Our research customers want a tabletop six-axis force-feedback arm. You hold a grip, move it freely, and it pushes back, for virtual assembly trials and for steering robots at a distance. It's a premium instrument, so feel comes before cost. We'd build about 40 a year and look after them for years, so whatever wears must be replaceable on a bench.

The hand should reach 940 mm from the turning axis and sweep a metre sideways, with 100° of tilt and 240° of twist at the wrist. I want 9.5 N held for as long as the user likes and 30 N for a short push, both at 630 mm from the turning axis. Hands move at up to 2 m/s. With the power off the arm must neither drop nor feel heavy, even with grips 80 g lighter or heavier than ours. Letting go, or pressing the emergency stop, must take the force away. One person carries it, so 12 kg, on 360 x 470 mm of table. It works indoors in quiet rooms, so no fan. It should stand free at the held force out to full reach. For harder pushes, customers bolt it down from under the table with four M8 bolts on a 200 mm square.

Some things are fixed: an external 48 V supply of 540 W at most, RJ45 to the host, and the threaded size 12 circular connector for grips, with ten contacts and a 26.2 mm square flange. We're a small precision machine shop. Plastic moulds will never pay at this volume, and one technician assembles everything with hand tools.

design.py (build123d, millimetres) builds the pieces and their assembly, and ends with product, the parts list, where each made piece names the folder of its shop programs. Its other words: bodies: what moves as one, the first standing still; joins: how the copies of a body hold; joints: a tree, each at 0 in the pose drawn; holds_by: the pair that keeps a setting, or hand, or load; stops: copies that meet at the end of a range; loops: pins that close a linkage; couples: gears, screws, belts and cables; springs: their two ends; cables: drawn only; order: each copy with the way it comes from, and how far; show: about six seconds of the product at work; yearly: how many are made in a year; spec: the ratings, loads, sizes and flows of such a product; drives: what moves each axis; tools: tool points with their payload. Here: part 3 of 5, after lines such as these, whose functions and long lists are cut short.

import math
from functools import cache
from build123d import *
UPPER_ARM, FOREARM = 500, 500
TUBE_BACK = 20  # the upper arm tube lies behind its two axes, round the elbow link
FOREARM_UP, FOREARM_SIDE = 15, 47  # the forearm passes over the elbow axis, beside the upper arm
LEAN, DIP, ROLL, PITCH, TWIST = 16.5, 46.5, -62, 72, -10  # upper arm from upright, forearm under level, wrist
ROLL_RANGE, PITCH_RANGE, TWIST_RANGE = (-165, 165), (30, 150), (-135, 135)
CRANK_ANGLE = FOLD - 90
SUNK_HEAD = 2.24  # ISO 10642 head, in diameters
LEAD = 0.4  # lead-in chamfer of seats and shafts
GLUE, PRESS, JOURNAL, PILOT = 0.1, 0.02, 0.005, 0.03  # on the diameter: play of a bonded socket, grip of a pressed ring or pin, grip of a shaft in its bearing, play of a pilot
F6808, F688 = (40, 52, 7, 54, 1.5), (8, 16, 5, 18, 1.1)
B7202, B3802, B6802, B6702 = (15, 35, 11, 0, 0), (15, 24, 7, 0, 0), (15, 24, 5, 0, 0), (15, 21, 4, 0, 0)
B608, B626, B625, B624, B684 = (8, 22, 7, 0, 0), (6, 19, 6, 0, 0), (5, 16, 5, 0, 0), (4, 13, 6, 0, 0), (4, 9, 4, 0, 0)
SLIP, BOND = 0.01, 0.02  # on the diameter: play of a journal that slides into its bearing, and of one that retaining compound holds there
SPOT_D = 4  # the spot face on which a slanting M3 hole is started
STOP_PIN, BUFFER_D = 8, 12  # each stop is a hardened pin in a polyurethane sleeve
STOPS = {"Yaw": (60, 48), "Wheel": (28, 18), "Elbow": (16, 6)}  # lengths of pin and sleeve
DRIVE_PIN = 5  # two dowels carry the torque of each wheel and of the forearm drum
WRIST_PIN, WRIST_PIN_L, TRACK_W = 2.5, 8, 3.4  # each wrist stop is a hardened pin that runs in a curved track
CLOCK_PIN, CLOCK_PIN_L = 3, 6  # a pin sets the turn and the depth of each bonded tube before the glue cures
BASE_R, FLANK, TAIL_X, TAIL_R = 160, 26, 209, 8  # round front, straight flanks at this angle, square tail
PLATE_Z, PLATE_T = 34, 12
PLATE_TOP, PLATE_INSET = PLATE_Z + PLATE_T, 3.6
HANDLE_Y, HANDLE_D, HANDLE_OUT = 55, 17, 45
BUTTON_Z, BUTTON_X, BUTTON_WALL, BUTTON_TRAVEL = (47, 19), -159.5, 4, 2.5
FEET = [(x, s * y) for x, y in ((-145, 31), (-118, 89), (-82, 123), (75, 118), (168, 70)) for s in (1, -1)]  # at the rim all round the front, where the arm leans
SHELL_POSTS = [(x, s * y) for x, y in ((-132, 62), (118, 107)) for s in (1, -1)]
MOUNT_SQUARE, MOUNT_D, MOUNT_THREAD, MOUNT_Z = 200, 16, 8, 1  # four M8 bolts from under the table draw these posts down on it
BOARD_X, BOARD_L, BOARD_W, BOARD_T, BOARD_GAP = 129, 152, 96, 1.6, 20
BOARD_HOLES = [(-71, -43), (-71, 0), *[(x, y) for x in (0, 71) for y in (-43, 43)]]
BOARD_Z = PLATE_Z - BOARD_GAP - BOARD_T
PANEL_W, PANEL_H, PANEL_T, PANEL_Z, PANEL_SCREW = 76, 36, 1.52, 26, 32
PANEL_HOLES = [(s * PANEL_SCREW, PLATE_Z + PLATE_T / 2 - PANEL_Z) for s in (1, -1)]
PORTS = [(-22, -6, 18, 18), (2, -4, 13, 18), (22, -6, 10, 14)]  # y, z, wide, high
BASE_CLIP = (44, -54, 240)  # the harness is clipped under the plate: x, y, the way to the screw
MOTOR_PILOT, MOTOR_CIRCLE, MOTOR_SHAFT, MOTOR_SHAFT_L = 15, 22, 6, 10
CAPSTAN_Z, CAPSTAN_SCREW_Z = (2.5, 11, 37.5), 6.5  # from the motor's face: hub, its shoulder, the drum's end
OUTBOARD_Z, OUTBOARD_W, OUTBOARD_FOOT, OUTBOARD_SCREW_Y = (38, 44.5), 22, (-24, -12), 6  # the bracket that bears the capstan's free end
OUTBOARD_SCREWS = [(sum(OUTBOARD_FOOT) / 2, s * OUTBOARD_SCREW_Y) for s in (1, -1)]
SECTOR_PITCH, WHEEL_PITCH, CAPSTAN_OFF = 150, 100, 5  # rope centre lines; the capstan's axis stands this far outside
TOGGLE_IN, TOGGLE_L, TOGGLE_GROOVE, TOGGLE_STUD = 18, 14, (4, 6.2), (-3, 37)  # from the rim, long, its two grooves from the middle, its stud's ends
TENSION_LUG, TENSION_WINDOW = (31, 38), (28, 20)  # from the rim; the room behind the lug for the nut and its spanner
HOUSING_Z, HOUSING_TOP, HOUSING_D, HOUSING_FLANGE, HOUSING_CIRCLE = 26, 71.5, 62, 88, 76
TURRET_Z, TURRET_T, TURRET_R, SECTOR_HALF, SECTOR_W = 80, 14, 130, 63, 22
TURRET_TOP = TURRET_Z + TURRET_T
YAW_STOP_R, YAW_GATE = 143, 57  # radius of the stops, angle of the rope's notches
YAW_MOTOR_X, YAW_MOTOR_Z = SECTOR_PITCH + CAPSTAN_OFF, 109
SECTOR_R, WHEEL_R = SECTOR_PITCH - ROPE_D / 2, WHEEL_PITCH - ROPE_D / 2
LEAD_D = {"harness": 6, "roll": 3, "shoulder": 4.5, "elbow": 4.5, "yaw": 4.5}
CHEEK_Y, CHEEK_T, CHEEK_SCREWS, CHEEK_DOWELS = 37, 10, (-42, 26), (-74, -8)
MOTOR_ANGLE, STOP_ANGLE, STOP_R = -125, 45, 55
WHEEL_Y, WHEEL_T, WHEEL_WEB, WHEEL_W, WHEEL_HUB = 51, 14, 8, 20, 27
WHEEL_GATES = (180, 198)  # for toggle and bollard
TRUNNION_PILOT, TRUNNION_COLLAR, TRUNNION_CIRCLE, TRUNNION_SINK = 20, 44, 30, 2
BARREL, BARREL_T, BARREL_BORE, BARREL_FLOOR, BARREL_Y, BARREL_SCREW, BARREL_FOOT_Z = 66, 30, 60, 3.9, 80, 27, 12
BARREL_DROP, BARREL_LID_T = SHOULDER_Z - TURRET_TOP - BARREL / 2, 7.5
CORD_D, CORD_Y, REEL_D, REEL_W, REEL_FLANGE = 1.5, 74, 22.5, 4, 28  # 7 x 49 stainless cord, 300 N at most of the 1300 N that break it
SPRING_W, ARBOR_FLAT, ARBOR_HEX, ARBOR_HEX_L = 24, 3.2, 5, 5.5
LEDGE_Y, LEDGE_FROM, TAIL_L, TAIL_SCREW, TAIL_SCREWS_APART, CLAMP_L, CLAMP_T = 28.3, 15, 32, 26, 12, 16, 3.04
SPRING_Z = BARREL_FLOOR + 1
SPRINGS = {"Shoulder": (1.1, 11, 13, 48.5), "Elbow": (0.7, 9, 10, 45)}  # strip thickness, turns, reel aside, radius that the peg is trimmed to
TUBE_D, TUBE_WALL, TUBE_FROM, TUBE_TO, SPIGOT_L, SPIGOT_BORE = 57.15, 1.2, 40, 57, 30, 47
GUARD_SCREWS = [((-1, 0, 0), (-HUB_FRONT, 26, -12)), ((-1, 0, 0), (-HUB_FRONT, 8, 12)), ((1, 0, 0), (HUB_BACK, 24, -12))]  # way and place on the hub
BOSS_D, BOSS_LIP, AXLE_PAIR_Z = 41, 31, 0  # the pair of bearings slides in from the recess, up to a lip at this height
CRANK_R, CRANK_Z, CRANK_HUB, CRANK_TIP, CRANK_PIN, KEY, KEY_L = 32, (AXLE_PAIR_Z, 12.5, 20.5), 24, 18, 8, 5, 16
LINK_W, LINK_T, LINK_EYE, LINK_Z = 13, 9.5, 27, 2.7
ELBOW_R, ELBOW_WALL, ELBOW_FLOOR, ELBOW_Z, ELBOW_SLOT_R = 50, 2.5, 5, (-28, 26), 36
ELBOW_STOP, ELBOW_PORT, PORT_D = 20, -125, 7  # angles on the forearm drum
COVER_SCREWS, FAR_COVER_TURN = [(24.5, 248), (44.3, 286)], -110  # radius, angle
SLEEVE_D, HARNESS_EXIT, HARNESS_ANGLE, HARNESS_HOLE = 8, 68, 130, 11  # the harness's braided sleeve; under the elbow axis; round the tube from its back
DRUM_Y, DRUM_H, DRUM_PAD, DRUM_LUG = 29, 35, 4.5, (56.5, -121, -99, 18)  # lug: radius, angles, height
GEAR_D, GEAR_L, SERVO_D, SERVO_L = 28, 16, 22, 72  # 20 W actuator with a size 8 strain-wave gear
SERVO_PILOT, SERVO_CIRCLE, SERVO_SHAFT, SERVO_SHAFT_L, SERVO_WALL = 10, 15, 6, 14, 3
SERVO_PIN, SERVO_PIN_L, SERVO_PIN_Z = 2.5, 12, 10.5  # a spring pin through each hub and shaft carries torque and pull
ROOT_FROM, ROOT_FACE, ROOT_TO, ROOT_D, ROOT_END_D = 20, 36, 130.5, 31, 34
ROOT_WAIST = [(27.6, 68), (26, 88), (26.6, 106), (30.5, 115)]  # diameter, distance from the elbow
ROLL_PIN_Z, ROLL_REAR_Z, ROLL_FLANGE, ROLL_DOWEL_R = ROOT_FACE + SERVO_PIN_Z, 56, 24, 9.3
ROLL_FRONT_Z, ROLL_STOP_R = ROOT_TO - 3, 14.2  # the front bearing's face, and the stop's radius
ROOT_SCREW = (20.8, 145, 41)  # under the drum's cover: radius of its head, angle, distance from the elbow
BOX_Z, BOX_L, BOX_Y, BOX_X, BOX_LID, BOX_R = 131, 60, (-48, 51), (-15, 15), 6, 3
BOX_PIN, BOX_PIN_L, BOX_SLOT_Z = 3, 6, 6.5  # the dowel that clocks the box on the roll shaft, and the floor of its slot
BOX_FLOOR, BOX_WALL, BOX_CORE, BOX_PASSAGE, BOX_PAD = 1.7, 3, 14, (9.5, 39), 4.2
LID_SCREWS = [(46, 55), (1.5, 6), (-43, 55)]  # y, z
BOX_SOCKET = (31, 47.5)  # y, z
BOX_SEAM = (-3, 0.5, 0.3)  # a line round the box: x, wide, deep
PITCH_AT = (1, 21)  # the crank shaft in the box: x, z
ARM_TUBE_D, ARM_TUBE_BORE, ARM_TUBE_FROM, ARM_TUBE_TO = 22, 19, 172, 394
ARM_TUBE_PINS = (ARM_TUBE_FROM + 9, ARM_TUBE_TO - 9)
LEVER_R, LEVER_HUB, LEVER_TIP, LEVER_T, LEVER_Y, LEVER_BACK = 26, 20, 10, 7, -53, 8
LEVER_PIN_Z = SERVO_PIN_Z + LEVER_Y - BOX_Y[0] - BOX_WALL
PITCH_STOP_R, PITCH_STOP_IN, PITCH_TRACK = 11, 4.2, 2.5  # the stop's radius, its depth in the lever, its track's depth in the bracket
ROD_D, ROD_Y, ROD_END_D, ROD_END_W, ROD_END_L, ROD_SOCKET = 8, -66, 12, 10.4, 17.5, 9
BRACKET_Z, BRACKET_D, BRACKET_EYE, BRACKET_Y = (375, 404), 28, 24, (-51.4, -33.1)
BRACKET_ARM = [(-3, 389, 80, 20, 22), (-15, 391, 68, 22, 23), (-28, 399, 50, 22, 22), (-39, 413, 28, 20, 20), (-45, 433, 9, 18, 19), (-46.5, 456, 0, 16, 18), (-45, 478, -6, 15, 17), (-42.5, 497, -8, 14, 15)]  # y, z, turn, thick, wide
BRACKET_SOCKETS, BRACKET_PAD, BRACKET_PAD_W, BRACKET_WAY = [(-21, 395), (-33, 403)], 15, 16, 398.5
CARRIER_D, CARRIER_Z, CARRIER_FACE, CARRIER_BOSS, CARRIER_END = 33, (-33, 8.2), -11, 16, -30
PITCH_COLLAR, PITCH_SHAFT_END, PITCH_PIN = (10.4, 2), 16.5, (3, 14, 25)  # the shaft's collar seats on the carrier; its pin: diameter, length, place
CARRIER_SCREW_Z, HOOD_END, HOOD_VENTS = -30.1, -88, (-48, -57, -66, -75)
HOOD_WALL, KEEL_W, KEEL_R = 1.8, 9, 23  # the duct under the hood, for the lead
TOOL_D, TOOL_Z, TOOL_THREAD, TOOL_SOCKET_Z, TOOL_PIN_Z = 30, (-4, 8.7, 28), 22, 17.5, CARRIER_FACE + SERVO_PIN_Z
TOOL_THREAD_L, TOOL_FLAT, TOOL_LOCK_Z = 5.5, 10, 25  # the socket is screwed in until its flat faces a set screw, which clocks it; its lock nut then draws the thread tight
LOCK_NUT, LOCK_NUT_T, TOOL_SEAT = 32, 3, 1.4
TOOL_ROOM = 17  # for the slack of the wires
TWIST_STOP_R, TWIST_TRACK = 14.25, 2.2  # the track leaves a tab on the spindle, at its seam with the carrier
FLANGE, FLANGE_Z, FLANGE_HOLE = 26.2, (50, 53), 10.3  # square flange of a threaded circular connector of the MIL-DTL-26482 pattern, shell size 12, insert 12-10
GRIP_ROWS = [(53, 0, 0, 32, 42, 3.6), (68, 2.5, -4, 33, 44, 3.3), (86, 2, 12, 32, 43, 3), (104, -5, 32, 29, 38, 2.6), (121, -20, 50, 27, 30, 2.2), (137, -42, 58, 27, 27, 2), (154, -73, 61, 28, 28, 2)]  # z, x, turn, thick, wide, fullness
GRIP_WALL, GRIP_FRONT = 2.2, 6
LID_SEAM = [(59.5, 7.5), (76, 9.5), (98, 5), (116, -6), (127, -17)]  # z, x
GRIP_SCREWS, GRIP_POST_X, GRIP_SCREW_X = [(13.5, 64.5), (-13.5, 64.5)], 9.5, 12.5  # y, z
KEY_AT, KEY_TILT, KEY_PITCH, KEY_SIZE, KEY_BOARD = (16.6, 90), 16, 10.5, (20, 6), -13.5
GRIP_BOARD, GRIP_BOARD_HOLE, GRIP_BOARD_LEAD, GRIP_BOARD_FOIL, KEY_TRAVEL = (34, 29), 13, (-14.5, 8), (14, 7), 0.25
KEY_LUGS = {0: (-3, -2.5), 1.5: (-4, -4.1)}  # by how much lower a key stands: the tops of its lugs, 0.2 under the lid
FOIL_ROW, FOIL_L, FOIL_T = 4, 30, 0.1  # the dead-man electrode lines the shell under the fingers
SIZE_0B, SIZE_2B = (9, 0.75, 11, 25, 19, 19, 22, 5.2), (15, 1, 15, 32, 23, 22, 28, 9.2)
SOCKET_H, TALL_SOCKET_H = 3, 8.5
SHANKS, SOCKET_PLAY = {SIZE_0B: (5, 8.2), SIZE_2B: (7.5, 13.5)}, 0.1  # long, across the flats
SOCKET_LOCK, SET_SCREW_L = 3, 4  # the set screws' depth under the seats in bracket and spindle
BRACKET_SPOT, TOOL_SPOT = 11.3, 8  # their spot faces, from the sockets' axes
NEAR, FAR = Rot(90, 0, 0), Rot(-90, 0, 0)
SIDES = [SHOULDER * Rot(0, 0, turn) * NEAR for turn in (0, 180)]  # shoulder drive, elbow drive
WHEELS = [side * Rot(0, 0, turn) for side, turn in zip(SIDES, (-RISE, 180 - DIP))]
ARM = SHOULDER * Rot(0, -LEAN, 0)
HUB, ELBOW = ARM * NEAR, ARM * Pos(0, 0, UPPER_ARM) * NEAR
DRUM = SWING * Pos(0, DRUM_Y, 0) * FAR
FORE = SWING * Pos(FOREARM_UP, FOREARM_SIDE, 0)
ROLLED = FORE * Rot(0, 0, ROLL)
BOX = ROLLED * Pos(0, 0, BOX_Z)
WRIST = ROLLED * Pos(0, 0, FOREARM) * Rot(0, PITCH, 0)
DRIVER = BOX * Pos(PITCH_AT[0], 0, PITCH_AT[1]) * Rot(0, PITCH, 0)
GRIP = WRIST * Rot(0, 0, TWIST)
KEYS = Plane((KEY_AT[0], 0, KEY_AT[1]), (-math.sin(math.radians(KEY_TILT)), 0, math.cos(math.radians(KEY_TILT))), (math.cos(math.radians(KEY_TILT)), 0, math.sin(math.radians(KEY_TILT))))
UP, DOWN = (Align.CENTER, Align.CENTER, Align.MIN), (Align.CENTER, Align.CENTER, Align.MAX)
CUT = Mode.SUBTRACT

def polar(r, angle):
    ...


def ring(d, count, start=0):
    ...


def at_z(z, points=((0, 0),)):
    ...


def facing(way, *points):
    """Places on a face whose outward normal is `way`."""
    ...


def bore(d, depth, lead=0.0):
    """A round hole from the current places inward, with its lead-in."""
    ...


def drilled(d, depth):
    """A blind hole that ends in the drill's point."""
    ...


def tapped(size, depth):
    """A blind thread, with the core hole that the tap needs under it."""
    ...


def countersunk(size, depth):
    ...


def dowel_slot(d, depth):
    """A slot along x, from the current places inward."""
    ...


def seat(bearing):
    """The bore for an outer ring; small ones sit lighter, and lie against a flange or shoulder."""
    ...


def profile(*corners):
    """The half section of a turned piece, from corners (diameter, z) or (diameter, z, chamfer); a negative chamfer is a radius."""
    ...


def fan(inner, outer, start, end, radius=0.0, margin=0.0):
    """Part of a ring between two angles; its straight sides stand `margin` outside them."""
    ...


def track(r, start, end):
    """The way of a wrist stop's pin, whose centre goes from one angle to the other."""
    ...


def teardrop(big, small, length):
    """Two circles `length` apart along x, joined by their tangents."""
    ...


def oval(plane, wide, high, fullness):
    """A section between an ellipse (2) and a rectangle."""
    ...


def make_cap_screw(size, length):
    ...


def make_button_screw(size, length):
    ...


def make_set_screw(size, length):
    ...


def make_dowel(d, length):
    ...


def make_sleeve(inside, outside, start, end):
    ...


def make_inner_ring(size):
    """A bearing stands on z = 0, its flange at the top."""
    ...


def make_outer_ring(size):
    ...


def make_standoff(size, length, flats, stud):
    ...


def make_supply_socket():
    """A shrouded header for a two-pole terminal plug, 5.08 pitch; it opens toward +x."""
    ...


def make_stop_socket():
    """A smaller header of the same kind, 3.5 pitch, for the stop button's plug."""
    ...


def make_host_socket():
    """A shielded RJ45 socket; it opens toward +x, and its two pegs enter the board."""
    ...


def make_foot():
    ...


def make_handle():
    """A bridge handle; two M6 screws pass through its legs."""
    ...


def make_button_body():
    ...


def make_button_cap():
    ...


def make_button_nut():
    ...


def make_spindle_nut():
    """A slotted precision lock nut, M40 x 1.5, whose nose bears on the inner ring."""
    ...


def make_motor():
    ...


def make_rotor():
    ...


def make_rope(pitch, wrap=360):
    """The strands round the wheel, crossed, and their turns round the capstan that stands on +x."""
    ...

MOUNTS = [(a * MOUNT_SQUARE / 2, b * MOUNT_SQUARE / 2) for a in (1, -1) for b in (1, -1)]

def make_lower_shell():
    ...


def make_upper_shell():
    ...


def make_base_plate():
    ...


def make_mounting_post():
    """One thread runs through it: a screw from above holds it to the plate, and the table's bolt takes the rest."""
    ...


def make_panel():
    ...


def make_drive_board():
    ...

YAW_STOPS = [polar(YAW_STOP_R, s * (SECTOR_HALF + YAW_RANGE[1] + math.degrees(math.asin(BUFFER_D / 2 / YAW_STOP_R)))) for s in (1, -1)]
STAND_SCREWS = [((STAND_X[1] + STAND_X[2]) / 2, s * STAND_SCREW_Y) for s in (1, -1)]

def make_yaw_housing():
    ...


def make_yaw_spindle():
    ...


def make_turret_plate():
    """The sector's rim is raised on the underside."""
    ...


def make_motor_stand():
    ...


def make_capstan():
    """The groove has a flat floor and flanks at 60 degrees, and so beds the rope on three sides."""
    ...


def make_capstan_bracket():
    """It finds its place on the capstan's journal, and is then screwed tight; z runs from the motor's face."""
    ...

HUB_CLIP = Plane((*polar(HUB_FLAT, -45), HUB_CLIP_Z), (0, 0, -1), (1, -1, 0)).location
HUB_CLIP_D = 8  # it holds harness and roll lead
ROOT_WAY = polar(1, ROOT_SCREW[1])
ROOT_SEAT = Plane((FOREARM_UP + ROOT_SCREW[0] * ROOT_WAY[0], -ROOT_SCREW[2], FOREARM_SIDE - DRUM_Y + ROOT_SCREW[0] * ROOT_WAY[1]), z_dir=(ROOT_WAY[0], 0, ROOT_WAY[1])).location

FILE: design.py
def make_drum():
    """The forearm's half of the elbow. It houses the roll actuator, which lies along -y."""
    inner, axis_z, ledge = ELBOW_R - ELBOW_WALL, FOREARM_SIDE - DRUM_Y, STOPS["Elbow"][0] - STOPS["Elbow"][1]
    posts, stop = [polar(r, a + FAR_COVER_TURN) for r, a in COVER_SCREWS], polar(ELBOW_SLOT_R, ELBOW_STOP)
    with BuildPart() as drum:
        Cylinder(ELBOW_R, DRUM_H, align=UP)
        with BuildSketch() as lug:
            Circle(ELBOW_R)
            add(fan(inner, *DRUM_LUG[:3]))
            fillet([v for v in lug.vertices() if v.Y < -1 and math.hypot(v.X, v.Y) < ELBOW_R + 0.01], 3.3)
        extrude(amount=DRUM_LUG[3])
        for floor in (DRUM_PAD, ledge):
            with BuildSketch(Plane.XY.offset(floor)) as room:
                Circle(inner)
                with Locations((FOREARM_UP - ROOT_D / 2 - 7.5, 2 - ROOT_FROM)):
                    Rectangle(60, 60, align=(Align.MIN, Align.MAX), mode=CUT)
                with Locations(*posts):
                    Circle(3.8, mode=CUT)
                if floor < ledge:  # the ledge that holds the stop's pin
                    with Locations((stop[0] - 7, 0)):
                        Rectangle(60, 100, align=(Align.MIN, Align.CENTER), mode=CUT)
                fillet([v for v in room.vertices() if v.X < inner - 0.01 and (abs(math.hypot(v.X, v.Y) - inner) < 0.01 or v.X > FOREARM_UP)], 5)
            extrude(amount=DRUM_H, mode=CUT)
        Cylinder((TRUNNION_PILOT - PILOT) / 2, 2.5, align=DOWN)
        with Locations((0, 0, DRUM_PAD)):
            with Locations(*ring(TRUNNION_CIRCLE, 4, 45)):
                countersunk(4, DRUM_PAD)
            for points, d in ((ring(TRUNNION_CIRCLE, 2, 90), DRIVE_PIN - PRESS), ([polar(ELBOW_SLOT_R, ELBOW_PORT)], PORT_D - 2)):
                with Locations(*points):
                    bore(d, DRUM_PAD)
        with Locations((*stop, ledge)):
            bore(STOP_PIN - PRESS, ledge)
        with Locations(*at_z(DRUM_H, posts)):
            tapped(3, 6)
        with Locations(*facing((0, -1, 0), (FOREARM_UP, -DRUM_LUG[0], axis_z))):
            bore(ROOT_D, DRUM_LUG[0] - ROOT_FROM)
            bore(SERVO_D + 2, DRUM_LUG[0] - ROOT_FROM + 2)
        with Locations(ROOT_SEAT):  # this screw draws the root against its socket
            countersunk(4, ROOT_SCREW[0] - ROOT_D / 2 + 1)
            Cone(2 * SUNK_HEAD, 5.5, 5.5 - 2 * SUNK_HEAD, align=UP, mode=CUT)
            with Locations((0, 0, 5.5 - 2 * SUNK_HEAD)):
                Cylinder(5.5, 16, align=UP, mode=CUT)
    return drum.part


# Forearm
def servo_face(depth, lead=0.3):
    """Pilot and screw holes for an actuator that sits behind a wall."""
    bore(SERVO_PILOT, depth, lead)
    with Locations(*ring(SERVO_CIRCLE, 4, 45)):
        bore(2.9, depth)


def make_root():
    floor, spigot_d, rear, mouth = ROLL_FRONT_Z - B6802[2], ROOT_D - PILOT, ROLL_REAR_Z + B6702[2], 2 * ROLL_STOP_R - TRACK_W + 0.6
    with BuildPart() as root:
        with BuildSketch(Plane.XZ):
            with BuildLine():
                half = lambda *corners: [(d / 2, z) for d, z in corners]
                Polyline(half((spigot_d, 52), (spigot_d, ROOT_FROM + LEAD), (spigot_d - 2 * LEAD, ROOT_FROM), (GEAR_D + 0.1, ROOT_FROM), (GEAR_D + 0.1, ROOT_FACE), (SERVO_PILOT, ROOT_FACE), (SERVO_PILOT, ROOT_FACE + SERVO_WALL),
                              (20, ROOT_FACE + SERVO_WALL), (20, ROLL_REAR_Z - 0.5), (seat(B6702), ROLL_REAR_Z - 0.5), (seat(B6702), rear), (SERVO_D, rear + 2), (SERVO_D, floor), (seat(B6802), floor), (seat(B6802), ROLL_FRONT_Z - 0.3), (B6802[1] + 0.6, ROLL_FRONT_Z), (mouth, ROLL_FRONT_Z), (mouth, ROOT_TO),
                              (ROOT_END_D - 2 * LEAD, ROOT_TO), (ROOT_END_D, ROOT_TO - LEAD), (ROOT_END_D, 124)))
                Spline(half((spigot_d, 52), *ROOT_WAIST, (ROOT_END_D, 124)), tangents=((0, 1), (0, 1)))
            make_face()
        revolve(axis=Axis.Z)
        with Locations(*at_z(ROOT_FACE + SERVO_WALL, ring(SERVO_CIRCLE, 4, 45))):
            bore(2.9, SERVO_WALL)
        with Locations(*facing((*polar(1, ROLL + 90), 0), (*polar(ROOT_D / 2, ROLL + 90), ROLL_PIN_Z))):  # a punch reaches the roll shaft's pin from either side
            bore(4, ROOT_D)
        with BuildSketch(Plane.XY.offset(ROLL_FRONT_Z)):
            add(track(ROLL_STOP_R, *[90 + end for end in ROLL_RANGE]))
        extrude(amount=ROOT_TO - ROLL_FRONT_Z, mode=CUT)
        with Locations(*facing((*ROOT_WAY, 0), (*polar(ROOT_D / 2, ROOT_SCREW[1]), ROOT_SCREW[2]))):
            bore(4, 6.5)
    return root.part

def make_roll_shaft():
    start, shoulder, end, journal = ROOT_FACE + 6.5, ROLL_FRONT_Z, BOX_Z + 2, B6802[0] + JOURNAL
    with BuildPart() as shaft:
        revolve(profile((0, ROOT_FACE + SERVO_SHAFT_L + 1), (SERVO_SHAFT, ROOT_FACE + SERVO_SHAFT_L + 1), (SERVO_SHAFT, start, 0.3), (14.6, start, LEAD), (14.6, ROLL_REAR_Z - 1), (journal, ROLL_REAR_Z),
                        (journal, ROLL_REAR_Z + 4), (14.6, ROLL_REAR_Z + 6), (14.6, shoulder - 7), (journal, shoulder - 6), (journal, shoulder),
                        (17.6, shoulder), (17.6, shoulder + 1), (ROLL_FLANGE - PILOT, shoulder + 1), (ROLL_FLANGE - PILOT, end, LEAD), (0, end)), Axis.Z)
        with Locations((0, 0, end)):
            tapped(6, 12)
            with Locations((0, ROLL_DOWEL_R)):
                bore(BOX_PIN - PRESS, end - shoulder)
        with Locations(*facing((0, 1, 0), (0, 7.3, ROLL_PIN_Z))):
            bore(SERVO_PIN, 14.6)
    return shaft.part


def box_plan(inset=0.0):
    with BuildSketch() as plan:
        with Locations((sum(BOX_Y) / 2, BOX_L / 2)):
            RectangleRounded(BOX_Y[1] - BOX_Y[0] - 2 * inset, BOX_L - 2 * inset, BOX_R + 0.5 - inset)
    return plan.sketch


def box_room(pad):
    """The pocket; at its floor it leaves a pad for the socket."""
    left, right, end = BOX_Y[0] + BOX_WALL, BOX_Y[1] - BOX_WALL, BOX_L - BOX_WALL
    with BuildSketch() as room:
        with Locations((left, BOX_WALL)):
            Rectangle(right - left, end - BOX_WALL, align=Align.MIN)
        with Locations((-BOX_CORE, BOX_PASSAGE[0])):
            Rectangle(BOX_CORE + ROLL_STOP_R + 4, BOX_L, align=(Align.MIN, Align.MAX), mode=CUT)
        with Locations((-BOX_CORE, BOX_PASSAGE[1])):
            Rectangle(right + 2 * BOX_CORE if pad else 2 * BOX_CORE, BOX_L, align=Align.MIN, mode=CUT)
        with Locations(LID_SCREWS[0], LID_SCREWS[2]):
            Rectangle(7, 7, mode=CUT)
        fillet([v for v in room.vertices() if min(v.X - left, right - v.X, v.Y - BOX_WALL, end - v.Y) < 0.01], 3.3)
    return room.sketch


def make_box():
    """It joins the roll shaft to the forearm tube, and the pitch actuator lies across it."""
    low, top = BOX_X
    with BuildPart() as box:
        with BuildSketch(Plane.YZ.offset(low)):
            add(box_plan())
        extrude(amount=top - low)
        fillet(box.faces().sort_by(Axis.X)[0].edges(), BOX_R)
        with BuildSketch(Plane.YZ.offset(BOX_SEAM[0])):
            add(box_plan(-1))
            add(box_plan(BOX_SEAM[2]), mode=CUT)
        extrude(amount=BOX_SEAM[1], mode=CUT)
        for floor in (BOX_FLOOR, BOX_PAD):
            with BuildSketch(Plane.YZ.offset(low + floor)):
                add(box_room(floor < BOX_PAD))
            extrude(amount=top - low, mode=CUT)
        with Locations(*facing((1, 0, 0), *[(top, y, z) for y, z in LID_SCREWS])):
            tapped(3, 5)
        with Locations(*facing((0, 0, -1), (0, 0, 0))):
            bore(ROLL_FLANGE, 2, 0.3)
        with Locations(*facing((0, 0, -1), (0, ROLL_STOP_R, 0))):
            bore(WRIST_PIN - PRESS, WRIST_PIN_L - 3)
        with Locations(*facing((-1, 0, 0), (low, 0, ARM_TUBE_PINS[0] - BOX_Z))):
            bore(CLOCK_PIN - PRESS, CLOCK_PIN_L)
        with Locations((0, 0, BOX_PASSAGE[0])):
            bore(6.6, BOX_PASSAGE[0])
            countersunk(6, 1)
        with Locations(Location((0, ROLL_DOWEL_R, BOX_SLOT_Z), 90)):
            dowel_slot(BOX_PIN, BOX_SLOT_Z)
        with Locations((0, 0, BOX_L)):
            bore(ARM_TUBE_D + GLUE, BOX_Z + BOX_L - ARM_TUBE_FROM, LEAD)
            bore(17, BOX_L - BOX_PASSAGE[1])
        with Locations(Plane((PITCH_AT[0], BOX_Y[0], PITCH_AT[1]), (1, 0, 0), (0, -1, 0))):
            servo_face(BOX_WALL, 0)
        with BuildSketch(Plane((low, *BOX_SOCKET), (0, 1, 0), (1, 0, 0))) as hole:
            Circle(SIZE_2B[0] / 2 + SOCKET_PLAY)
            Rectangle(SHANKS[SIZE_2B][1] + SOCKET_PLAY, 2 * SIZE_2B[0], mode=Mode.INTERSECT)
            fillet(hole.vertices(), 2.1)
        extrude(amount=BOX_PAD, mode=CUT)
    return box.part


def make_box_lid():
    top = BOX_X[1] + BOX_LID
    with BuildPart() as lid:
        with BuildSketch(Plane.YZ.offset(BOX_X[1])):
            add(box_plan())
        extrude(amount=BOX_LID)
        fillet(lid.faces().sort_by(Axis.X)[-1].edges(), BOX_R)
        with BuildSketch(Plane.YZ.offset(BOX_X[1])):
            with Locations((sum(BOX_Y) / 2, BOX_L / 2)):
                RectangleRounded(BOX_Y[1] - BOX_Y[0] - 2 * BOX_WALL + 1, BOX_L - 22, 5)
        extrude(amount=BOX_LID - 2, mode=CUT)
        with Locations(*facing((1, 0, 0), *[(top, y, z) for y, z in LID_SCREWS])):
            countersunk(3, BOX_LID)
    return lid.part


def make_forearm_tube():
    with BuildPart() as tube:
        add(make_sleeve(ARM_TUBE_BORE, ARM_TUBE_D, ARM_TUBE_FROM, ARM_TUBE_TO))
        with Locations(*facing((-1, 0, 0), *[(-ARM_TUBE_D / 2, 0, z) for z in ARM_TUBE_PINS])):
            bore(CLOCK_PIN, 4)
    return tube.part


@cache
def make_lever():
    """One of the two equal cranks of the pitch parallelogram. A pin through the shaft carries the torque, and the screw takes out the bore's play."""
    with BuildPart() as lever:
        with BuildSketch():
            add(teardrop(LEVER_HUB, LEVER_TIP, LEVER_R))
            with Locations((-LEVER_BACK, 0)):
                Rectangle(10, LEVER_HUB, align=(Align.MAX, Align.CENTER), mode=CUT)
        extrude(amount=LEVER_T)
        with Locations((0, 0, LEVER_T)):
            bore(SERVO_SHAFT, LEVER_T, 0.3)
        with Locations((LEVER_R, 0, LEVER_T)):
            bore(4, LEVER_T)
        with Locations(*facing((-1, 0, 0), (-LEVER_BACK, 0, LEVER_T / 2))):
            bore(3, LEVER_BACK)
        with Locations(*facing((0, 1, 0), (0, LEVER_HUB / 2 + 1, LEVER_PIN_Z))):
            bore(SERVO_PIN, LEVER_HUB + 2)
        with Locations(*facing((0, 0, -1), (PITCH_STOP_R, 0, 0))):
            bore(WRIST_PIN - PRESS, PITCH_STOP_IN)
    return lever.part


@cache
def make_rod_end():
    """The rod leaves along +x, and bottoms in its socket; both ends lie on one flat plate while the glue cures. Two bearings go in from +z."""
    with BuildPart() as end:
        with BuildSketch():
            Circle(ROD_END_D / 2)
            Rectangle(ROD_END_L, ROD_END_D, align=(Align.MIN, Align.CENTER))
        extrude(amount=ROD_END_W / 2, both=True)
        chamfer([e for e in end.edges() if abs(abs(e.center().Z) - ROD_END_W / 2) < 0.01], LEAD)
        with Locations((0, 0, ROD_END_W / 2)):
            bore(seat(B684), ROD_END_W / 2 + B684[2])
            bore(7, ROD_END_W)
        with Locations(*facing((1, 0, 0), (ROD_END_L, 0, 0))):
            bore(ROD_D + GLUE, ROD_SOCKET)
    return end.part


# Wrist and grip
def bracket_casting(stock):
    """The bracket before it is machined, with `stock` on the faces that are cut."""
    start, end = BRACKET_Z
    sections = [oval(Plane((0, y, z), (1, 0, 0), (0, -polar(1, turn)[1], polar(1, turn)[0])), thick, wide, 2.3) for y, z, turn, thick, wide in BRACKET_ARM]
    with BuildPart() as bracket:
        revolve(profile((0, start), (BRACKET_D, start, -1), (BRACKET_D, end, -4), (0, end)), Axis.Z)
        add(Solid.make_loft(sections))
        fillet([e for e in bracket.edges().filter_by(GeomType.BSPLINE) if e.center().Z < end and math.hypot(e.center().X, e.center().Y) < BRACKET_D / 2 + 0.1], 2)
        with Locations(*facing((0, 1, 0), (0, BRACKET_Y[0] - stock, FOREARM))):
            Cylinder(BRACKET_EYE / 2, BRACKET_Y[1] - BRACKET_Y[0] + 2 * stock, align=UP)
        with BuildSketch(Plane.YZ.offset(-1)):
            SlotCenterPoint((Vector(BRACKET_SOCKETS[0]) + Vector(BRACKET_SOCKETS[1])) / 2, BRACKET_SOCKETS[0], BRACKET_PAD_W)
        extrude(amount=1 - BRACKET_PAD - stock)
    return bracket.part


def make_bracket():
    start, end = BRACKET_Z
    with BuildPart() as bracket:
        add(bracket_casting(0))
        with Locations(*facing((0, 0, -1), (0, 0, start))):
            bore(ARM_TUBE_D + GLUE, ARM_TUBE_TO - start, LEAD)
            bore(16, end - start - 2.5)
        with Locations(*facing((0, -1, 0), (0, BRACKET_Y[0], FOREARM))):
            bore(seat(F688), BRACKET_Y[1] - BRACKET_Y[0], 0.3)
            Cylinder(BRACKET_EYE / 2 + 0.2, 2, align=UP, mode=CUT)
        with BuildSketch(Plane((0, BRACKET_Y[0] + PITCH_TRACK, FOREARM), (1, 0, 0), (0, -1, 0))):
            add(track(PITCH_STOP_R, *[270 - end for end in reversed(PITCH_RANGE)]))
        extrude(amount=PITCH_TRACK + 2, mode=CUT)
        with Locations(*facing((-1, 0, 0), (-BRACKET_D / 2, 0, ARM_TUBE_PINS[1]))):
            bore(CLOCK_PIN - PRESS, CLOCK_PIN_L)
        with Locations(*facing((-1, 0, 0), *[(-BRACKET_PAD, y, z) for y, z in BRACKET_SOCKETS])):
            bore(SIZE_0B[0] + SOCKET_PLAY, 6)
            bore(8.3, BRACKET_PAD + 3)
        with Locations(*facing((0, 1, 0), *[(SOCKET_LOCK - BRACKET_PAD, y, z) for y, z in BRACKET_SOCKETS])):
            bore(3, BRACKET_PAD_W + 2)
        with Locations(*facing((0, -1, 0), (SOCKET_LOCK - BRACKET_PAD, BRACKET_SOCKETS[0][0] - BRACKET_SPOT, BRACKET_SOCKETS[0][1]))):
            Cylinder(SPOT_D / 2, BRACKET_PAD_W, align=UP, mode=CUT)
        with Locations(*facing((0, 1, 0), (0, BRACKET_D / 2, BRACKET_WAY))):  # the wires' way from the tube to the sockets, plugged at its mouth
            bore(6, 8)
            drilled(5, BRACKET_D / 2 - BRACKET_SOCKETS[1][0])
    return bracket.part


def make_carrier():
    back, front = CARRIER_Z
    with BuildPart() as carrier:
        with BuildSketch(Plane.XY.offset(back)):
            Circle(CARRIER_D / 2)
        extrude(amount=front - back)
        with BuildSketch(Plane.XY.offset(-CARRIER_BOSS / 2)) as block:
            Circle(CARRIER_D / 2)
            Rectangle(CARRIER_BOSS, CARRIER_D / 2 + 1, align=(Align.CENTER, Align.MAX))
            fillet(block.vertices().group_by(Axis.Y)[1], 3.3)
        extrude(amount=front + CARRIER_BOSS / 2)
        with Locations(*facing((0, -1, 0), (0, 0, 0))):
            Cylinder(CARRIER_BOSS / 2 - 0.25, -CARRIER_END, align=UP)
        with Locations((0, 0, front)):
            bore(seat(B3802), B3802[2] + 0.2, 0.2)
            bore(SERVO_D, front - CARRIER_FACE - SERVO_WALL)
            with Locations((-TWIST_STOP_R, 0)):
                bore(WRIST_PIN - PRESS, WRIST_PIN_L - TWIST_TRACK - 0.3)
        with Locations(*facing((0, 0, -1), (0, 0, back))):
            bore(GEAR_D + 0.1, CARRIER_FACE - back, LEAD)
        with Locations((0, 0, CARRIER_FACE + SERVO_WALL)):
            servo_face(SERVO_WALL, 0)
        with Locations(*facing((0, -1, 0), (0, CARRIER_END, 0))):
            bore(F688[0], -CARRIER_END - PITCH_SHAFT_END + 1, 0.3)
        with Locations(*facing((1, 0, 0), (CARRIER_D / 2, 0, TOOL_PIN_Z))):  # a punch reaches the spindle's pin from either side
            bore(3.2, CARRIER_D)
        with Locations(*facing((1, 0, 0), (CARRIER_D / 2, 0, CARRIER_SCREW_Z))):
            bore(3, 4)
        with Locations(*facing((0, 0, 1), (0, -PITCH_PIN[2], CARRIER_BOSS / 2))):
            bore(PITCH_PIN[0], CARRIER_BOSS)
    return carrier.part


def make_pitch_shaft():
    """z runs from the wrist centre out to the lever. It slides into the carrier up to its collar, is turned until the spring pin enters, and is bonded with retaining compound."""
    end, (collar, wide), journal = LEVER_T - LEVER_Y, PITCH_COLLAR, F688[0] - BOND
    with BuildPart() as shaft:
        revolve(profile((0, PITCH_SHAFT_END), (F688[0] - PILOT, PITCH_SHAFT_END, LEAD), (F688[0] - PILOT, -CARRIER_END), (collar, -CARRIER_END), (collar, wide - CARRIER_END), (journal, wide - CARRIER_END),
                        (journal, -LEVER_Y - 0.1), (SERVO_SHAFT - 0.02, -LEVER_Y - 0.1), (SERVO_SHAFT - 0.02, end, 0.3), (0, end)), Axis.Z)
        with Locations((SERVO_SHAFT / 2 + 1.5, 0, -LEVER_Y)):
            Box(4, 8, 20, align=UP, mode=CUT)
        with Locations(*facing((1, 0, 0), (4.1, 0, PITCH_PIN[2]))):
            bore(PITCH_PIN[0], 8.2)
        with Locations(*facing((0, 1, 0), (0, SERVO_SHAFT / 2, LEVER_PIN_Z - LEVER_Y))):
            bore(SERVO_PIN, SERVO_SHAFT)
    return shaft.part


def make_motor_hood():
    """Its duct is open at the front, so it slides on over the lead when that is plugged in."""
    back, spigot_end = CARRIER_Z[0], CARRIER_FACE - GEAR_L - 0.3
    with BuildPart() as hood:
        revolve(profile((0, spigot_end), (GEAR_D - 0.2, spigot_end, LEAD), (GEAR_D - 0.2, back), (CARRIER_D, back), (CARRIER_D, HOOD_END, -4), (0, HOOD_END)), Axis.Z)
        with BuildSketch(Plane.XZ) as keel:
            Polygon((0, back), (-KEEL_R, back), (-KEEL_R, HOOD_END + 5), (0, HOOD_END + 5), align=None)
            fillet(keel.vertices().group_by(Axis.X)[0].sort_by(Axis.Y)[0], 4)
        extrude(amount=KEEL_W / 2, both=True)
        inside = CARRIER_D - 2 * HOOD_WALL
        revolve(profile((0, spigot_end), (SERVO_D + 0.8, spigot_end), (SERVO_D + 0.8, back - 2), (inside, back - 2), (inside, HOOD_END + HOOD_WALL, -2.2), (0, HOOD_END + HOOD_WALL)), Axis.Z, mode=CUT)
        with BuildSketch(Plane.XZ) as duct:
            Polygon((0, spigot_end), (HOOD_WALL - KEEL_R, spigot_end), (HOOD_WALL - KEEL_R, HOOD_END + 5 + HOOD_WALL), (0, HOOD_END + 5 + HOOD_WALL), align=None)
            fillet(duct.vertices().group_by(Axis.X)[0].sort_by(Axis.Y)[0], 2.2)
        extrude(amount=KEEL_W / 2 - HOOD_WALL, both=True, mode=CUT)
        with Locations(*[Location((0, side * CARRIER_D / 2, z), (0, -30, 0)) for side in (1, -1) for z in HOOD_VENTS]):
            Box(19, 12, 2.6, mode=CUT)
        with Locations(*facing((1, 0, 0), (CARRIER_D / 2, 0, CARRIER_SCREW_Z))):
            bore(3.2, 7)
    return hood.part


def make_tool_spindle():
    """The tool socket goes in first, with its wires loose; they are drawn out through the side hole and soldered to the small socket, and their slack is stowed inside."""
    nose, body, face = TOOL_Z
    shaft_end, journal, thread_end = CARRIER_FACE + SERVO_SHAFT_L + 1, B3802[0] - BOND, face - TOOL_THREAD_L - 1.5
    with BuildPart() as spindle:
        revolve(profile((0, shaft_end), (SERVO_SHAFT, shaft_end), (SERVO_SHAFT, nose, 0.3), (journal, nose, LEAD), (journal, CARRIER_Z[1] - 0.2), (17.6, CARRIER_Z[1] - 0.2), (17.6, body), (TOOL_D, body, LEAD), (TOOL_D, face, LEAD),
                        (TOOL_THREAD, face), (TOOL_THREAD, thread_end), (TOOL_THREAD - 1, thread_end), (TOOL_THREAD - 1, thread_end - 1.5), (TOOL_ROOM, thread_end - 1.5), (TOOL_ROOM, body + 3), (0, body + 3)), Axis.Z)
        with BuildSketch(Plane.XY.offset(body)):
            add(track(TWIST_STOP_R, *[180 + end for end in TWIST_RANGE]))
        extrude(amount=TWIST_TRACK, mode=CUT)
        with Locations(*facing((0, 1, 0), (0, TOOL_D / 2, TOOL_SOCKET_Z))):
            bore(12.5, TOOL_SEAT)
            bore(SIZE_0B[0] + SOCKET_PLAY, 8)
        with Locations(*facing((-1, 0, 0), (-TOOL_D / 2, TOOL_D / 2 - TOOL_SEAT - SOCKET_LOCK, TOOL_SOCKET_Z))):
            bore(SPOT_D, TOOL_D / 2 - TOOL_SPOT)
            bore(3, TOOL_D / 2)
        with Locations(*facing((-1, 0, 0), (-TOOL_D / 2, 0, TOOL_LOCK_Z))):
            bore(3, 6)
        with Locations(*facing((*polar(1, -TWIST), 0), (*polar(journal / 2, -TWIST), TOOL_PIN_Z))):
            bore(SERVO_PIN, journal)
    return spindle.part


@cache
def grip_body(wall):
    rows = list(GRIP_ROWS)
    step = lambda row, far, less: (row[0] + far * polar(1, row[2])[0], row[1] - far * polar(1, row[2])[1], row[2], row[3] - less, row[4] - less, row[5])
    if wall:
        rows[0], rows[-1] = step(rows[0], GRIP_FRONT, 0), step(rows[-1], -wall, 0)
    planes = [Plane((x, 0, z), (0, 1, 0), (-polar(1, turn)[1], 0, polar(1, turn)[0])) for z, x, turn, *_ in rows]
    with BuildPart() as body:
        add(Solid.make_loft([oval(plane, wide - 2 * wall, thick - 2 * wall, full) for plane, (*_, thick, wide, full) in zip(planes, rows)]))
        if not wall:
            fillet(body.faces().sort_by(Axis.X)[0].edges(), 2.5)
    return body.part


def lid_room(gap):
    """All that lies over the lid's seam."""
    seam = [(x + gap, z) for z, x in LID_SEAM]
    seam[0], seam[-1] = (seam[0][0], seam[0][1] + gap), (seam[-1][0] + gap, seam[-1][1] - gap)
    with BuildPart() as room:
        with BuildSketch(Plane.XZ):
            with BuildLine():
                Spline(seam)
                Polyline(seam[-1], (seam[-1][0] + 26, seam[-1][1] + 30), (40, 100), (40, seam[0][1]), seam[0])
            make_face()
        extrude(amount=30, both=True)
    return room.part


def make_grip():
    with BuildPart() as grip:
        add(grip_body(0))
        add(grip_body(GRIP_WALL), mode=CUT)
        add(lid_room(0), mode=CUT)
        lid_posts = facing((1, 0, 0), *[(GRIP_POST_X, y, z) for y, z in GRIP_SCREWS])
        board_posts = [KEYS.location * Pos(s * GRIP_BOARD_HOLE, 0, KEY_BOARD) for s in (1, -1)]
        with BuildPart():  # posts for the lid and the key board
            with Locations(*lid_posts, *board_posts):
                Cylinder(2.8, 30, align=DOWN)
            add(grip_body(GRIP_WALL / 2), mode=Mode.INTERSECT)
        with Locations(*lid_posts, *board_posts):
            bore(1.8, 8)
        with Locations(*facing((0, 0, -1), (0, 0, FLANGE_Z[1]))):
            bore(15.5, GRIP_FRONT + 1)
            with GridLocations(2 * FLANGE_HOLE, 2 * FLANGE_HOLE, 2, 2):
                bore(4, 4.5)
    return grip.part


def make_grip_lid():
    long, wide = KEY_SIZE
    with BuildPart() as lid:
        add(grip_body(0))
        add(grip_body(GRIP_WALL), mode=CUT)
        add(lid_room(0.25), mode=Mode.INTERSECT)
        with Locations(*facing((1, 0, 0), *[(GRIP_POST_X, y, z) for y, z in GRIP_SCREWS])):
            Cylinder(3.2, 4.2, align=UP)
        with Locations(*facing((1, 0, 0), *[(GRIP_SCREW_X + 10, y, z) for y, z in GRIP_SCREWS])):
            bore(4.7, 10)
            bore(2.5, 14)
        with BuildSketch(KEYS):
            with GridLocations(0, KEY_PITCH, 1, 3):
                RectangleRounded(long + 0.6, wide + 0.6, 1.8)
        extrude(amount=7, both=True, mode=CUT)
    return lid.part


@cache
def make_grip_key(lower):
    """It rests on its switch. Pressed at one end, it turns about the lug at the other, which lies close under the lid."""
    long, wide = KEY_SIZE
    low = KEY_BOARD + BOARD_T + 5 + lower
    with BuildPart() as key:
        with BuildSketch(Plane.XY.offset(low)):
            RectangleRounded(long, wide, 1.5)
        extrude(amount=2 - low)
        fillet(key.faces().sort_by(Axis.Z)[-1].edges(), 1)
        for end, top in zip((-1, 1), KEY_LUGS[lower]):
            with Locations((end * long / 2, 0, low)):
                Box(4, 3, top + lower - low, align=UP)
    return key.part


FOIL_AT = Plane((GRIP_ROWS[FOIL_ROW][1], 0, GRIP_ROWS[FOIL_ROW][0]), (0, 1, 0), (-polar(1, GRIP_ROWS[FOIL_ROW][2])[1], 0, polar(1, GRIP_ROWS[FOIL_ROW][2])[0])).location


def make_foil():
    with BuildPart() as foil:
        add(grip_body(GRIP_WALL + 0.03))
        add(grip_body(GRIP_WALL + 0.03 + FOIL_T), mode=CUT)
        with Locations(FOIL_AT):
            Box(40, 30, FOIL_L, align=(Align.CENTER, Align.MIN, Align.CENTER), mode=Mode.INTERSECT)
    return foil.part


def make_grip_board():
    with BuildPart() as board:
        with BuildSketch():
            Rectangle(*GRIP_BOARD)
            with Locations((GRIP_BOARD_HOLE, 0), (-GRIP_BOARD_HOLE, 0)):
                Circle(1.2, mode=CUT)
        extrude(amount=BOARD_T)
    return board.part


# Places
FLIP = Rot(180, 0, 0)
MOTORS = [Pos(YAW_MOTOR_X, 0, YAW_MOTOR_Z) * Rot(0, 180, 0), *[side * Pos(*polar(WHEEL_PITCH + CAPSTAN_OFF, MOTOR_ANGLE), CHEEK_Y) for side in SIDES]]
ROPE_Y = WHEEL_Y + WHEEL_W / 2
ROPES = [side * Pos(0, 0, ROPE_Y) * Rot(0, 0, MOTOR_ANGLE) for side in SIDES]
BARRELS = [side * Pos(aside, -BARREL_DROP, BARREL_Y) for side, (_, _, aside, _) in zip(SIDES, SPRINGS.values())]
REELS = [barrel * Rot(0, 0, 90) for barrel in BARRELS]
CLAMPS = [barrel * Pos(-TAIL_SCREW, LEDGE_Y + thick, SPRING_Z + SPRING_W / 2) * FAR for barrel, (thick, *_) in zip(BARRELS, SPRINGS.values())]
PEGS = [wheel * Pos(radius, 0, WHEEL_Y) for wheel, (*_, radius) in zip(WHEELS, SPRINGS.values())]
SHEAVES = [peg * Pos(0, 0, CORD_Y - WHEEL_Y - B624[2] / 2) for peg in PEGS]
# At the rim, +x outward; z = 0 is the flat face of the plate or wheel, and the rim is raised toward +z
TOGGLE_GATES = [Rot(0, 0, -YAW_GATE) * Pos(SECTOR_R, 0, TURRET_TOP) * FLIP, *[wheel * Rot(0, 0, WHEEL_GATES[0]) * Pos(WHEEL_R, 0, WHEEL_Y) for wheel in WHEELS]]
BOLLARD_GATES = [Rot(0, 0, YAW_GATE) * Pos(SECTOR_R, 0, TURRET_TOP) * FLIP, *[wheel * Rot(0, 0, WHEEL_GATES[1]) * Pos(WHEEL_R, 0, WHEEL_Y) for wheel in WHEELS]]
TOGGLES = [gate * Pos(-TOGGLE_IN, 0, TOGGLE_L / 2) for gate in TOGGLE_GATES]
TENSIONERS = [gate * Pos(-TENSION_LUG[1], 0, TOGGLE_L / 2) * Rot(0, -90, 0) for gate in TOGGLE_GATES]
CLIPS = {LEAD_D["harness"]: Plane((*BASE_CLIP[:2], PLATE_Z), (*polar(1, BASE_CLIP[2]), 0), (0, 0, -1)).location, HUB_CLIP_D: HUB * HUB_CLIP}
BUTTONS = facing((-1, 0, 0), *[(BUTTON_X, 0, z) for z in BUTTON_Z])
PANEL = Plane.YZ.offset(TAIL_X - PLATE_INSET).location * Pos(0, PANEL_Z)
BOARD_POSTS = [(BOARD_X + x, y) for x, y in BOARD_HOLES]
HANDLE = Pos(TAIL_X - PLATE_INSET, 0, PLATE_Z + PLATE_T / 2)
LINK = HUB * Pos(*polar(CRANK_R, CRANK_ANGLE), LINK_Z) * Rot(0, 0, 90)
COVERS = [ELBOW * Pos(0, 0, ELBOW_Z[1]), DRUM * Pos(0, 0, DRUM_H) * Rot(0, 0, FAR_COVER_TURN)]
PITCH_FACE = Pos(0, BOX_Y[0] + BOX_WALL, 0) * NEAR
SERVOS = [FORE * Pos(0, 0, ROOT_FACE), BOX * Pos(PITCH_AT[0], 0, PITCH_AT[1]) * PITCH_FACE * Rot(0, 0, 180), WRIST * Pos(0, 0, CARRIER_FACE)]
OUTPUTS = [ROLLED * Pos(0, 0, ROOT_FACE) * Rot(0, 0, 180), DRIVER * PITCH_FACE * Rot(0, 0, 90), WRIST * Pos(0, 0, CARRIER_FACE) * Rot(0, 0, 90)]
LEVERS = [shaft * Pos(0, LEVER_Y, 0) * NEAR * Rot(0, 0, -90) for shaft in (DRIVER, WRIST)]
SPRING_PINS = [*[output * Pos(0, 0, SERVO_PIN_Z) for output in OUTPUTS], LEVERS[1] * Pos(0, 0, LEVER_PIN_Z)]
WRIST_STOPS = [BOX * Pos(0, ROLL_STOP_R, WRIST_PIN_L - 3) * FLIP, LEVERS[1] * Pos(PITCH_STOP_R, 0, PITCH_STOP_IN) * FLIP, WRIST * Pos(-TWIST_STOP_R, 0, TOOL_Z[1] + TWIST_TRACK - 0.2 - WRIST_PIN_L)]
CLOCK_PINS = [*[ARM * p for p in facing((0, 1, 0), *[(TUBE_BACK, TUBE_D / 2 - CLOCK_PIN_L, z) for z in (TUBE_FROM + SPIGOT_L / 2, UPPER_ARM - TUBE_TO - SPIGOT_L / 2)])],
              *[ROLLED * p for p in facing((-1, 0, 0), *[(CLOCK_PIN_L + x, 0, z) for x, z in zip((BOX_X[0], -BRACKET_D / 2), ARM_TUBE_PINS)])]]
ROD_PINS = [lever * Pos(LEVER_R, 0, LEVER_Y - ROD_Y) for lever in LEVERS]
ROD_ENDS = [Plane(a.position, b.position - a.position, Plane(a).z_dir).location for a, b in (ROD_PINS, ROD_PINS[::-1])]
SOCKETS = [BOX * Plane((BOX_X[0], *BOX_SOCKET), (0, 0, -1), (-1, 0, 0)).location, *[ROLLED * Plane((-BRACKET_PAD, y, z), (0, 0, 1), (-1, 0, 0)).location for y, z in BRACKET_SOCKETS],
           GRIP * Plane((0, TOOL_D / 2 - TOOL_SEAT, TOOL_SOCKET_Z), (0, 0, -1), (0, 1, 0)).location]
LOCK_SCREWS = [GRIP * facing((-1, 0, 0), (-TOOL_FLAT - SET_SCREW_L, 0, TOOL_LOCK_Z))[0],
               *[socket * facing((0, side, 0), (0, side * (SHANKS[SIZE_0B][1] / 2 + SET_SCREW_L), -SOCKET_LOCK))[0] for socket, side in zip(SOCKETS[1:], (-1, -1, 1))]]
PLUGS = [socket * Pos(0, 0, height) for socket, height in zip(SOCKETS, [SOCKET_H, TALL_SOCKET_H] * 2)]
KEY_BOARD_AT = GRIP * KEYS.location * Pos(0, 0, KEY_BOARD)
SWITCHES = [KEY_BOARD_AT * Pos(0, k * KEY_PITCH, BOARD_T) for k in (-1, 1, 0)]
GUARD_SEATS = [HUB * facing(way, place)[0] for way, place in GUARD_SCREWS]
EXIT = polar(1, HARNESS_ANGLE)

GROMMETS = [ARM * Plane((TUBE_BACK + TUBE_D / 2 * EXIT[0], TUBE_D / 2 * EXIT[1], UPPER_ARM - HARNESS_EXIT), z_dir=(*EXIT, 0)).location, DRUM * Pos(*polar(ELBOW_SLOT_R, ELBOW_PORT), DRUM_PAD)]
FLANGE_HOLES = ring(2 * FLANGE_HOLE * math.sqrt(2), 4, 45)
YAW_BEARINGS = [Pos(0, 0, HOUSING_TOP + F6808[4] - F6808[2]), Pos(0, 0, HOUSING_Z - F6808[4] + F6808[2]) * FLIP]
CHEEK_BEARINGS = [side * Pos(0, 0, CHEEK_Y + CHEEK_T + F6808[4] - F6808[2]) for side in SIDES]
AXLE_BEARINGS = [joint * Pos(0, 0, AXLE_PAIR_Z - k * B7202[2]) for joint in (HUB, ELBOW) for k in (1, 2)]
OUTBOARD_BEARINGS = [motor * Pos(0, 0, OUTBOARD_Z[0]) for motor in MOTORS]
ROD_BEARINGS = [end * Pos(0, 0, z) for end in ROD_ENDS for z in (-B684[2], 0)]
LINK_BEARINGS = [LINK * Pos(x, 0, LINK_T - B608[2] - 0.5) for x in (0, UPPER_ARM)]
PITCH_BEARINGS = [ROLLED * Pos(0, BRACKET_Y[0] + F688[2] - F688[4], FOREARM) * NEAR, ROLLED * Pos(0, BRACKET_Y[1] - F688[2] + F688[4], FOREARM) * FAR]
REEL_BEARINGS = [barrel * Pos(0, 0, BARREL_FLOOR) * FLIP for barrel in BARRELS]
STOP_PLACES = {"Yaw": [Pos(x, y, PLATE_TOP) for x, y in YAW_STOPS], "Wheel": [side * Pos(*polar(STOP_R, STOP_ANGLE), CHEEK_Y + CHEEK_T) for side in SIDES], "Elbow": [DRUM * Pos(*polar(ELBOW_SLOT_R, ELBOW_STOP)) * FLIP]}
ROLL_BEARING, GRIP_BEARING = FORE * Pos(0, 0, ROLL_FRONT_Z - B6802[2]), WRIST * Pos(0, 0, CARRIER_Z[1] - 0.2 - B3802[2])


def on(frame, z, points):
    return [frame * Pos(x, y, z) for x, y in points]


def under(z, points):
    return [Pos(x, y, z) * FLIP for x, y in points]


if __name__ == "__main__":
    BASE = Pos()
    assembly = Compound(children=[
        Pos(0, 0, PLATE_Z) * make_base_plate(),  # Base plate-1
        BASE * make_lower_shell(),  # Lower shell-1
        BASE * make_upper_shell(),  # Upper shell-1
        *[p * make_foot() for p in on(BASE, 10, FEET)],  # Foot
        *[p * make_cap_screw(4, 35) for p in under(7.2, FEET)],  # Foot screw
        *[p * make_mounting_post() for p in on(BASE, 0, MOUNTS)],  # Mounting post
        *[p * make_button_screw(MOUNT_THREAD, 25) for p in on(BASE, PLATE_TOP, MOUNTS)],  # Post screw
        *[p * make_sleeve(4, 5, -8, 0) for p in under(PLATE_TOP, SHELL_POSTS)],  # Shell insert
        *[p * make_cap_screw(4, 25) for p in under(PLATE_Z - 4, SHELL_POSTS)],  # Shell screw
        HANDLE * make_handle(),  # Handle-1
        *[HANDLE * p * make_cap_screw(6, 30) for p in facing((1, 0, 0), (18, HANDLE_Y, 0), (18, -HANDLE_Y, 0))],  # Handle screw
        PANEL * make_panel(),  # Connector panel-1
        *[p * make_button_screw(3, 6) for p in on(PANEL, PANEL_T, PANEL_HOLES)],  # Panel screw
        BUTTONS[0] * make_button_body(),  # Calibration button-1
        BUTTONS[0] * make_button_cap(),  # Calibration button cap-1
        BUTTONS[0] * Pos(0, 0, 2 - BUTTON_WALL) * make_button_nut(),  # Calibration button nut-1
        BUTTONS[1] * make_button_body(),  # Power button-1
        BUTTONS[1] * make_button_cap(),  # Power button cap-1
        BUTTONS[1] * Pos(0, 0, 2 - BUTTON_WALL) * make_button_nut(),  # Power button nut-1
        Pos(BOARD_X, 0, BOARD_Z) * make_drive_board(),  # Drive board-1
        Pos(BOARD_X + BOARD_L / 2, PORTS[1][0], BOARD_Z + BOARD_T) * make_supply_socket(),  # Supply socket-1
        Pos(BOARD_X + BOARD_L / 2, PORTS[0][0], BOARD_Z + BOARD_T) * make_host_socket(),  # Host socket-1
        Pos(BOARD_X + BOARD_L / 2, PORTS[2][0], BOARD_Z + BOARD_T) * make_stop_socket(),  # Stop socket-1
        *[p * make_standoff(3, BOARD_GAP, 5.5, 6) for p in under(PLATE_Z, BOARD_POSTS)],  # Board standoff
        *[p * make_button_screw(3, 6) for p in under(BOARD_Z, BOARD_POSTS)],  # Board screw
        BASE * make_yaw_housing(),  # Yaw housing-1
        *[p * make_cap_screw(5, 16) for p in on(BASE, PLATE_TOP + 6, ring(HOUSING_CIRCLE, 6))],  # Housing screw
        *[p * make_outer_ring(F6808) for p in YAW_BEARINGS + CHEEK_BEARINGS],  # Main bearing outer
        *[p * make_inner_ring(F6808) for p in YAW_BEARINGS + CHEEK_BEARINGS],  # Main bearing inner
        BASE * make_yaw_spindle(),  # Yaw spindle-1
        Pos(0, 0, HOUSING_Z - F6808[4]) * make_spindle_nut(),  # Spindle nut-1
        *[p * Pos(0, 0, STOPS["Yaw"][1] - STOPS["Yaw"][0]) * make_dowel(STOP_PIN, STOPS["Yaw"][0]) for p in STOP_PLACES["Yaw"]],  # Yaw stop pin
        *[p * make_sleeve(STOP_PIN - 0.1, BUFFER_D, 0, STOPS["Yaw"][1]) for p in STOP_PLACES["Yaw"]],  # Yaw buffer
        *[p * Pos(0, 0, STOPS["Wheel"][1] - STOPS["Wheel"][0]) * make_dowel(STOP_PIN, STOPS["Wheel"][0]) for p in STOP_PLACES["Wheel"]],  # Wheel stop pin
        *[p * make_sleeve(STOP_PIN - 0.1, BUFFER_D, 0, STOPS["Wheel"][1]) for p in STOP_PLACES["Wheel"]],  # Wheel buffer
        *[p * Pos(0, 0, STOPS["Elbow"][1] - STOPS["Elbow"][0]) * make_dowel(STOP_PIN, STOPS["Elbow"][0]) for p in STOP_PLACES["Elbow"]],  # Elbow stop pin
        *[p * make_sleeve(STOP_PIN - 0.1, BUFFER_D, 0, STOPS["Elbow"][1]) for p in STOP_PLACES["Elbow"]],  # Elbow buffer
        Pos(0, 0, PLATE_TOP) * make_motor_stand(),  # Motor stand-1
        *[p * make_button_screw(5, 20) for p in under(PLATE_Z, STAND_SCREWS)],  # Stand screw
        *[p * make_motor() for p in MOTORS],  # Motor
        *[p * make_rotor() for p in MOTORS],  # Motor rotor
        *[p * make_cap_screw(3, 14) for motor in MOTORS for p in on(motor, CHEEK_T, ring(MOTOR_CIRCLE, 4, 45))],  # Motor screw
        *[p * make_capstan() for p in MOTORS],  # Capstan
        *[p * facing((1, 0, 0), (MOTOR_SHAFT / 2 + 3.5, 0, CAPSTAN_SCREW_Z))[0] * make_set_screw(4, 4) for p in MOTORS],  # Capstan screw
        *[p * make_capstan_bracket() for p in MOTORS],  # Capstan bracket
        *[p * make_cap_screw(4, 40) for motor in MOTORS for p in on(motor, OUTBOARD_Z[1], OUTBOARD_SCREWS)],  # Capstan bracket screw
        *[p * make_outer_ring(B625) for p in OUTBOARD_BEARINGS],  # Capstan bearing outer
        *[p * make_inner_ring(B625) for p in OUTBOARD_BEARINGS],  # Capstan bearing inner
        Pos(0, 0, TURRET_TOP - SECTOR_W / 2) * make_rope(SECTOR_PITCH, 2 * YAW_GATE - 9),  # Yaw rope-1
        *[p * make_rope(WHEEL_PITCH) for p in ROPES],  # Wheel rope
        Pos(0, 0, TURRET_Z) * make_turret_plate(),  # Turret plate-1
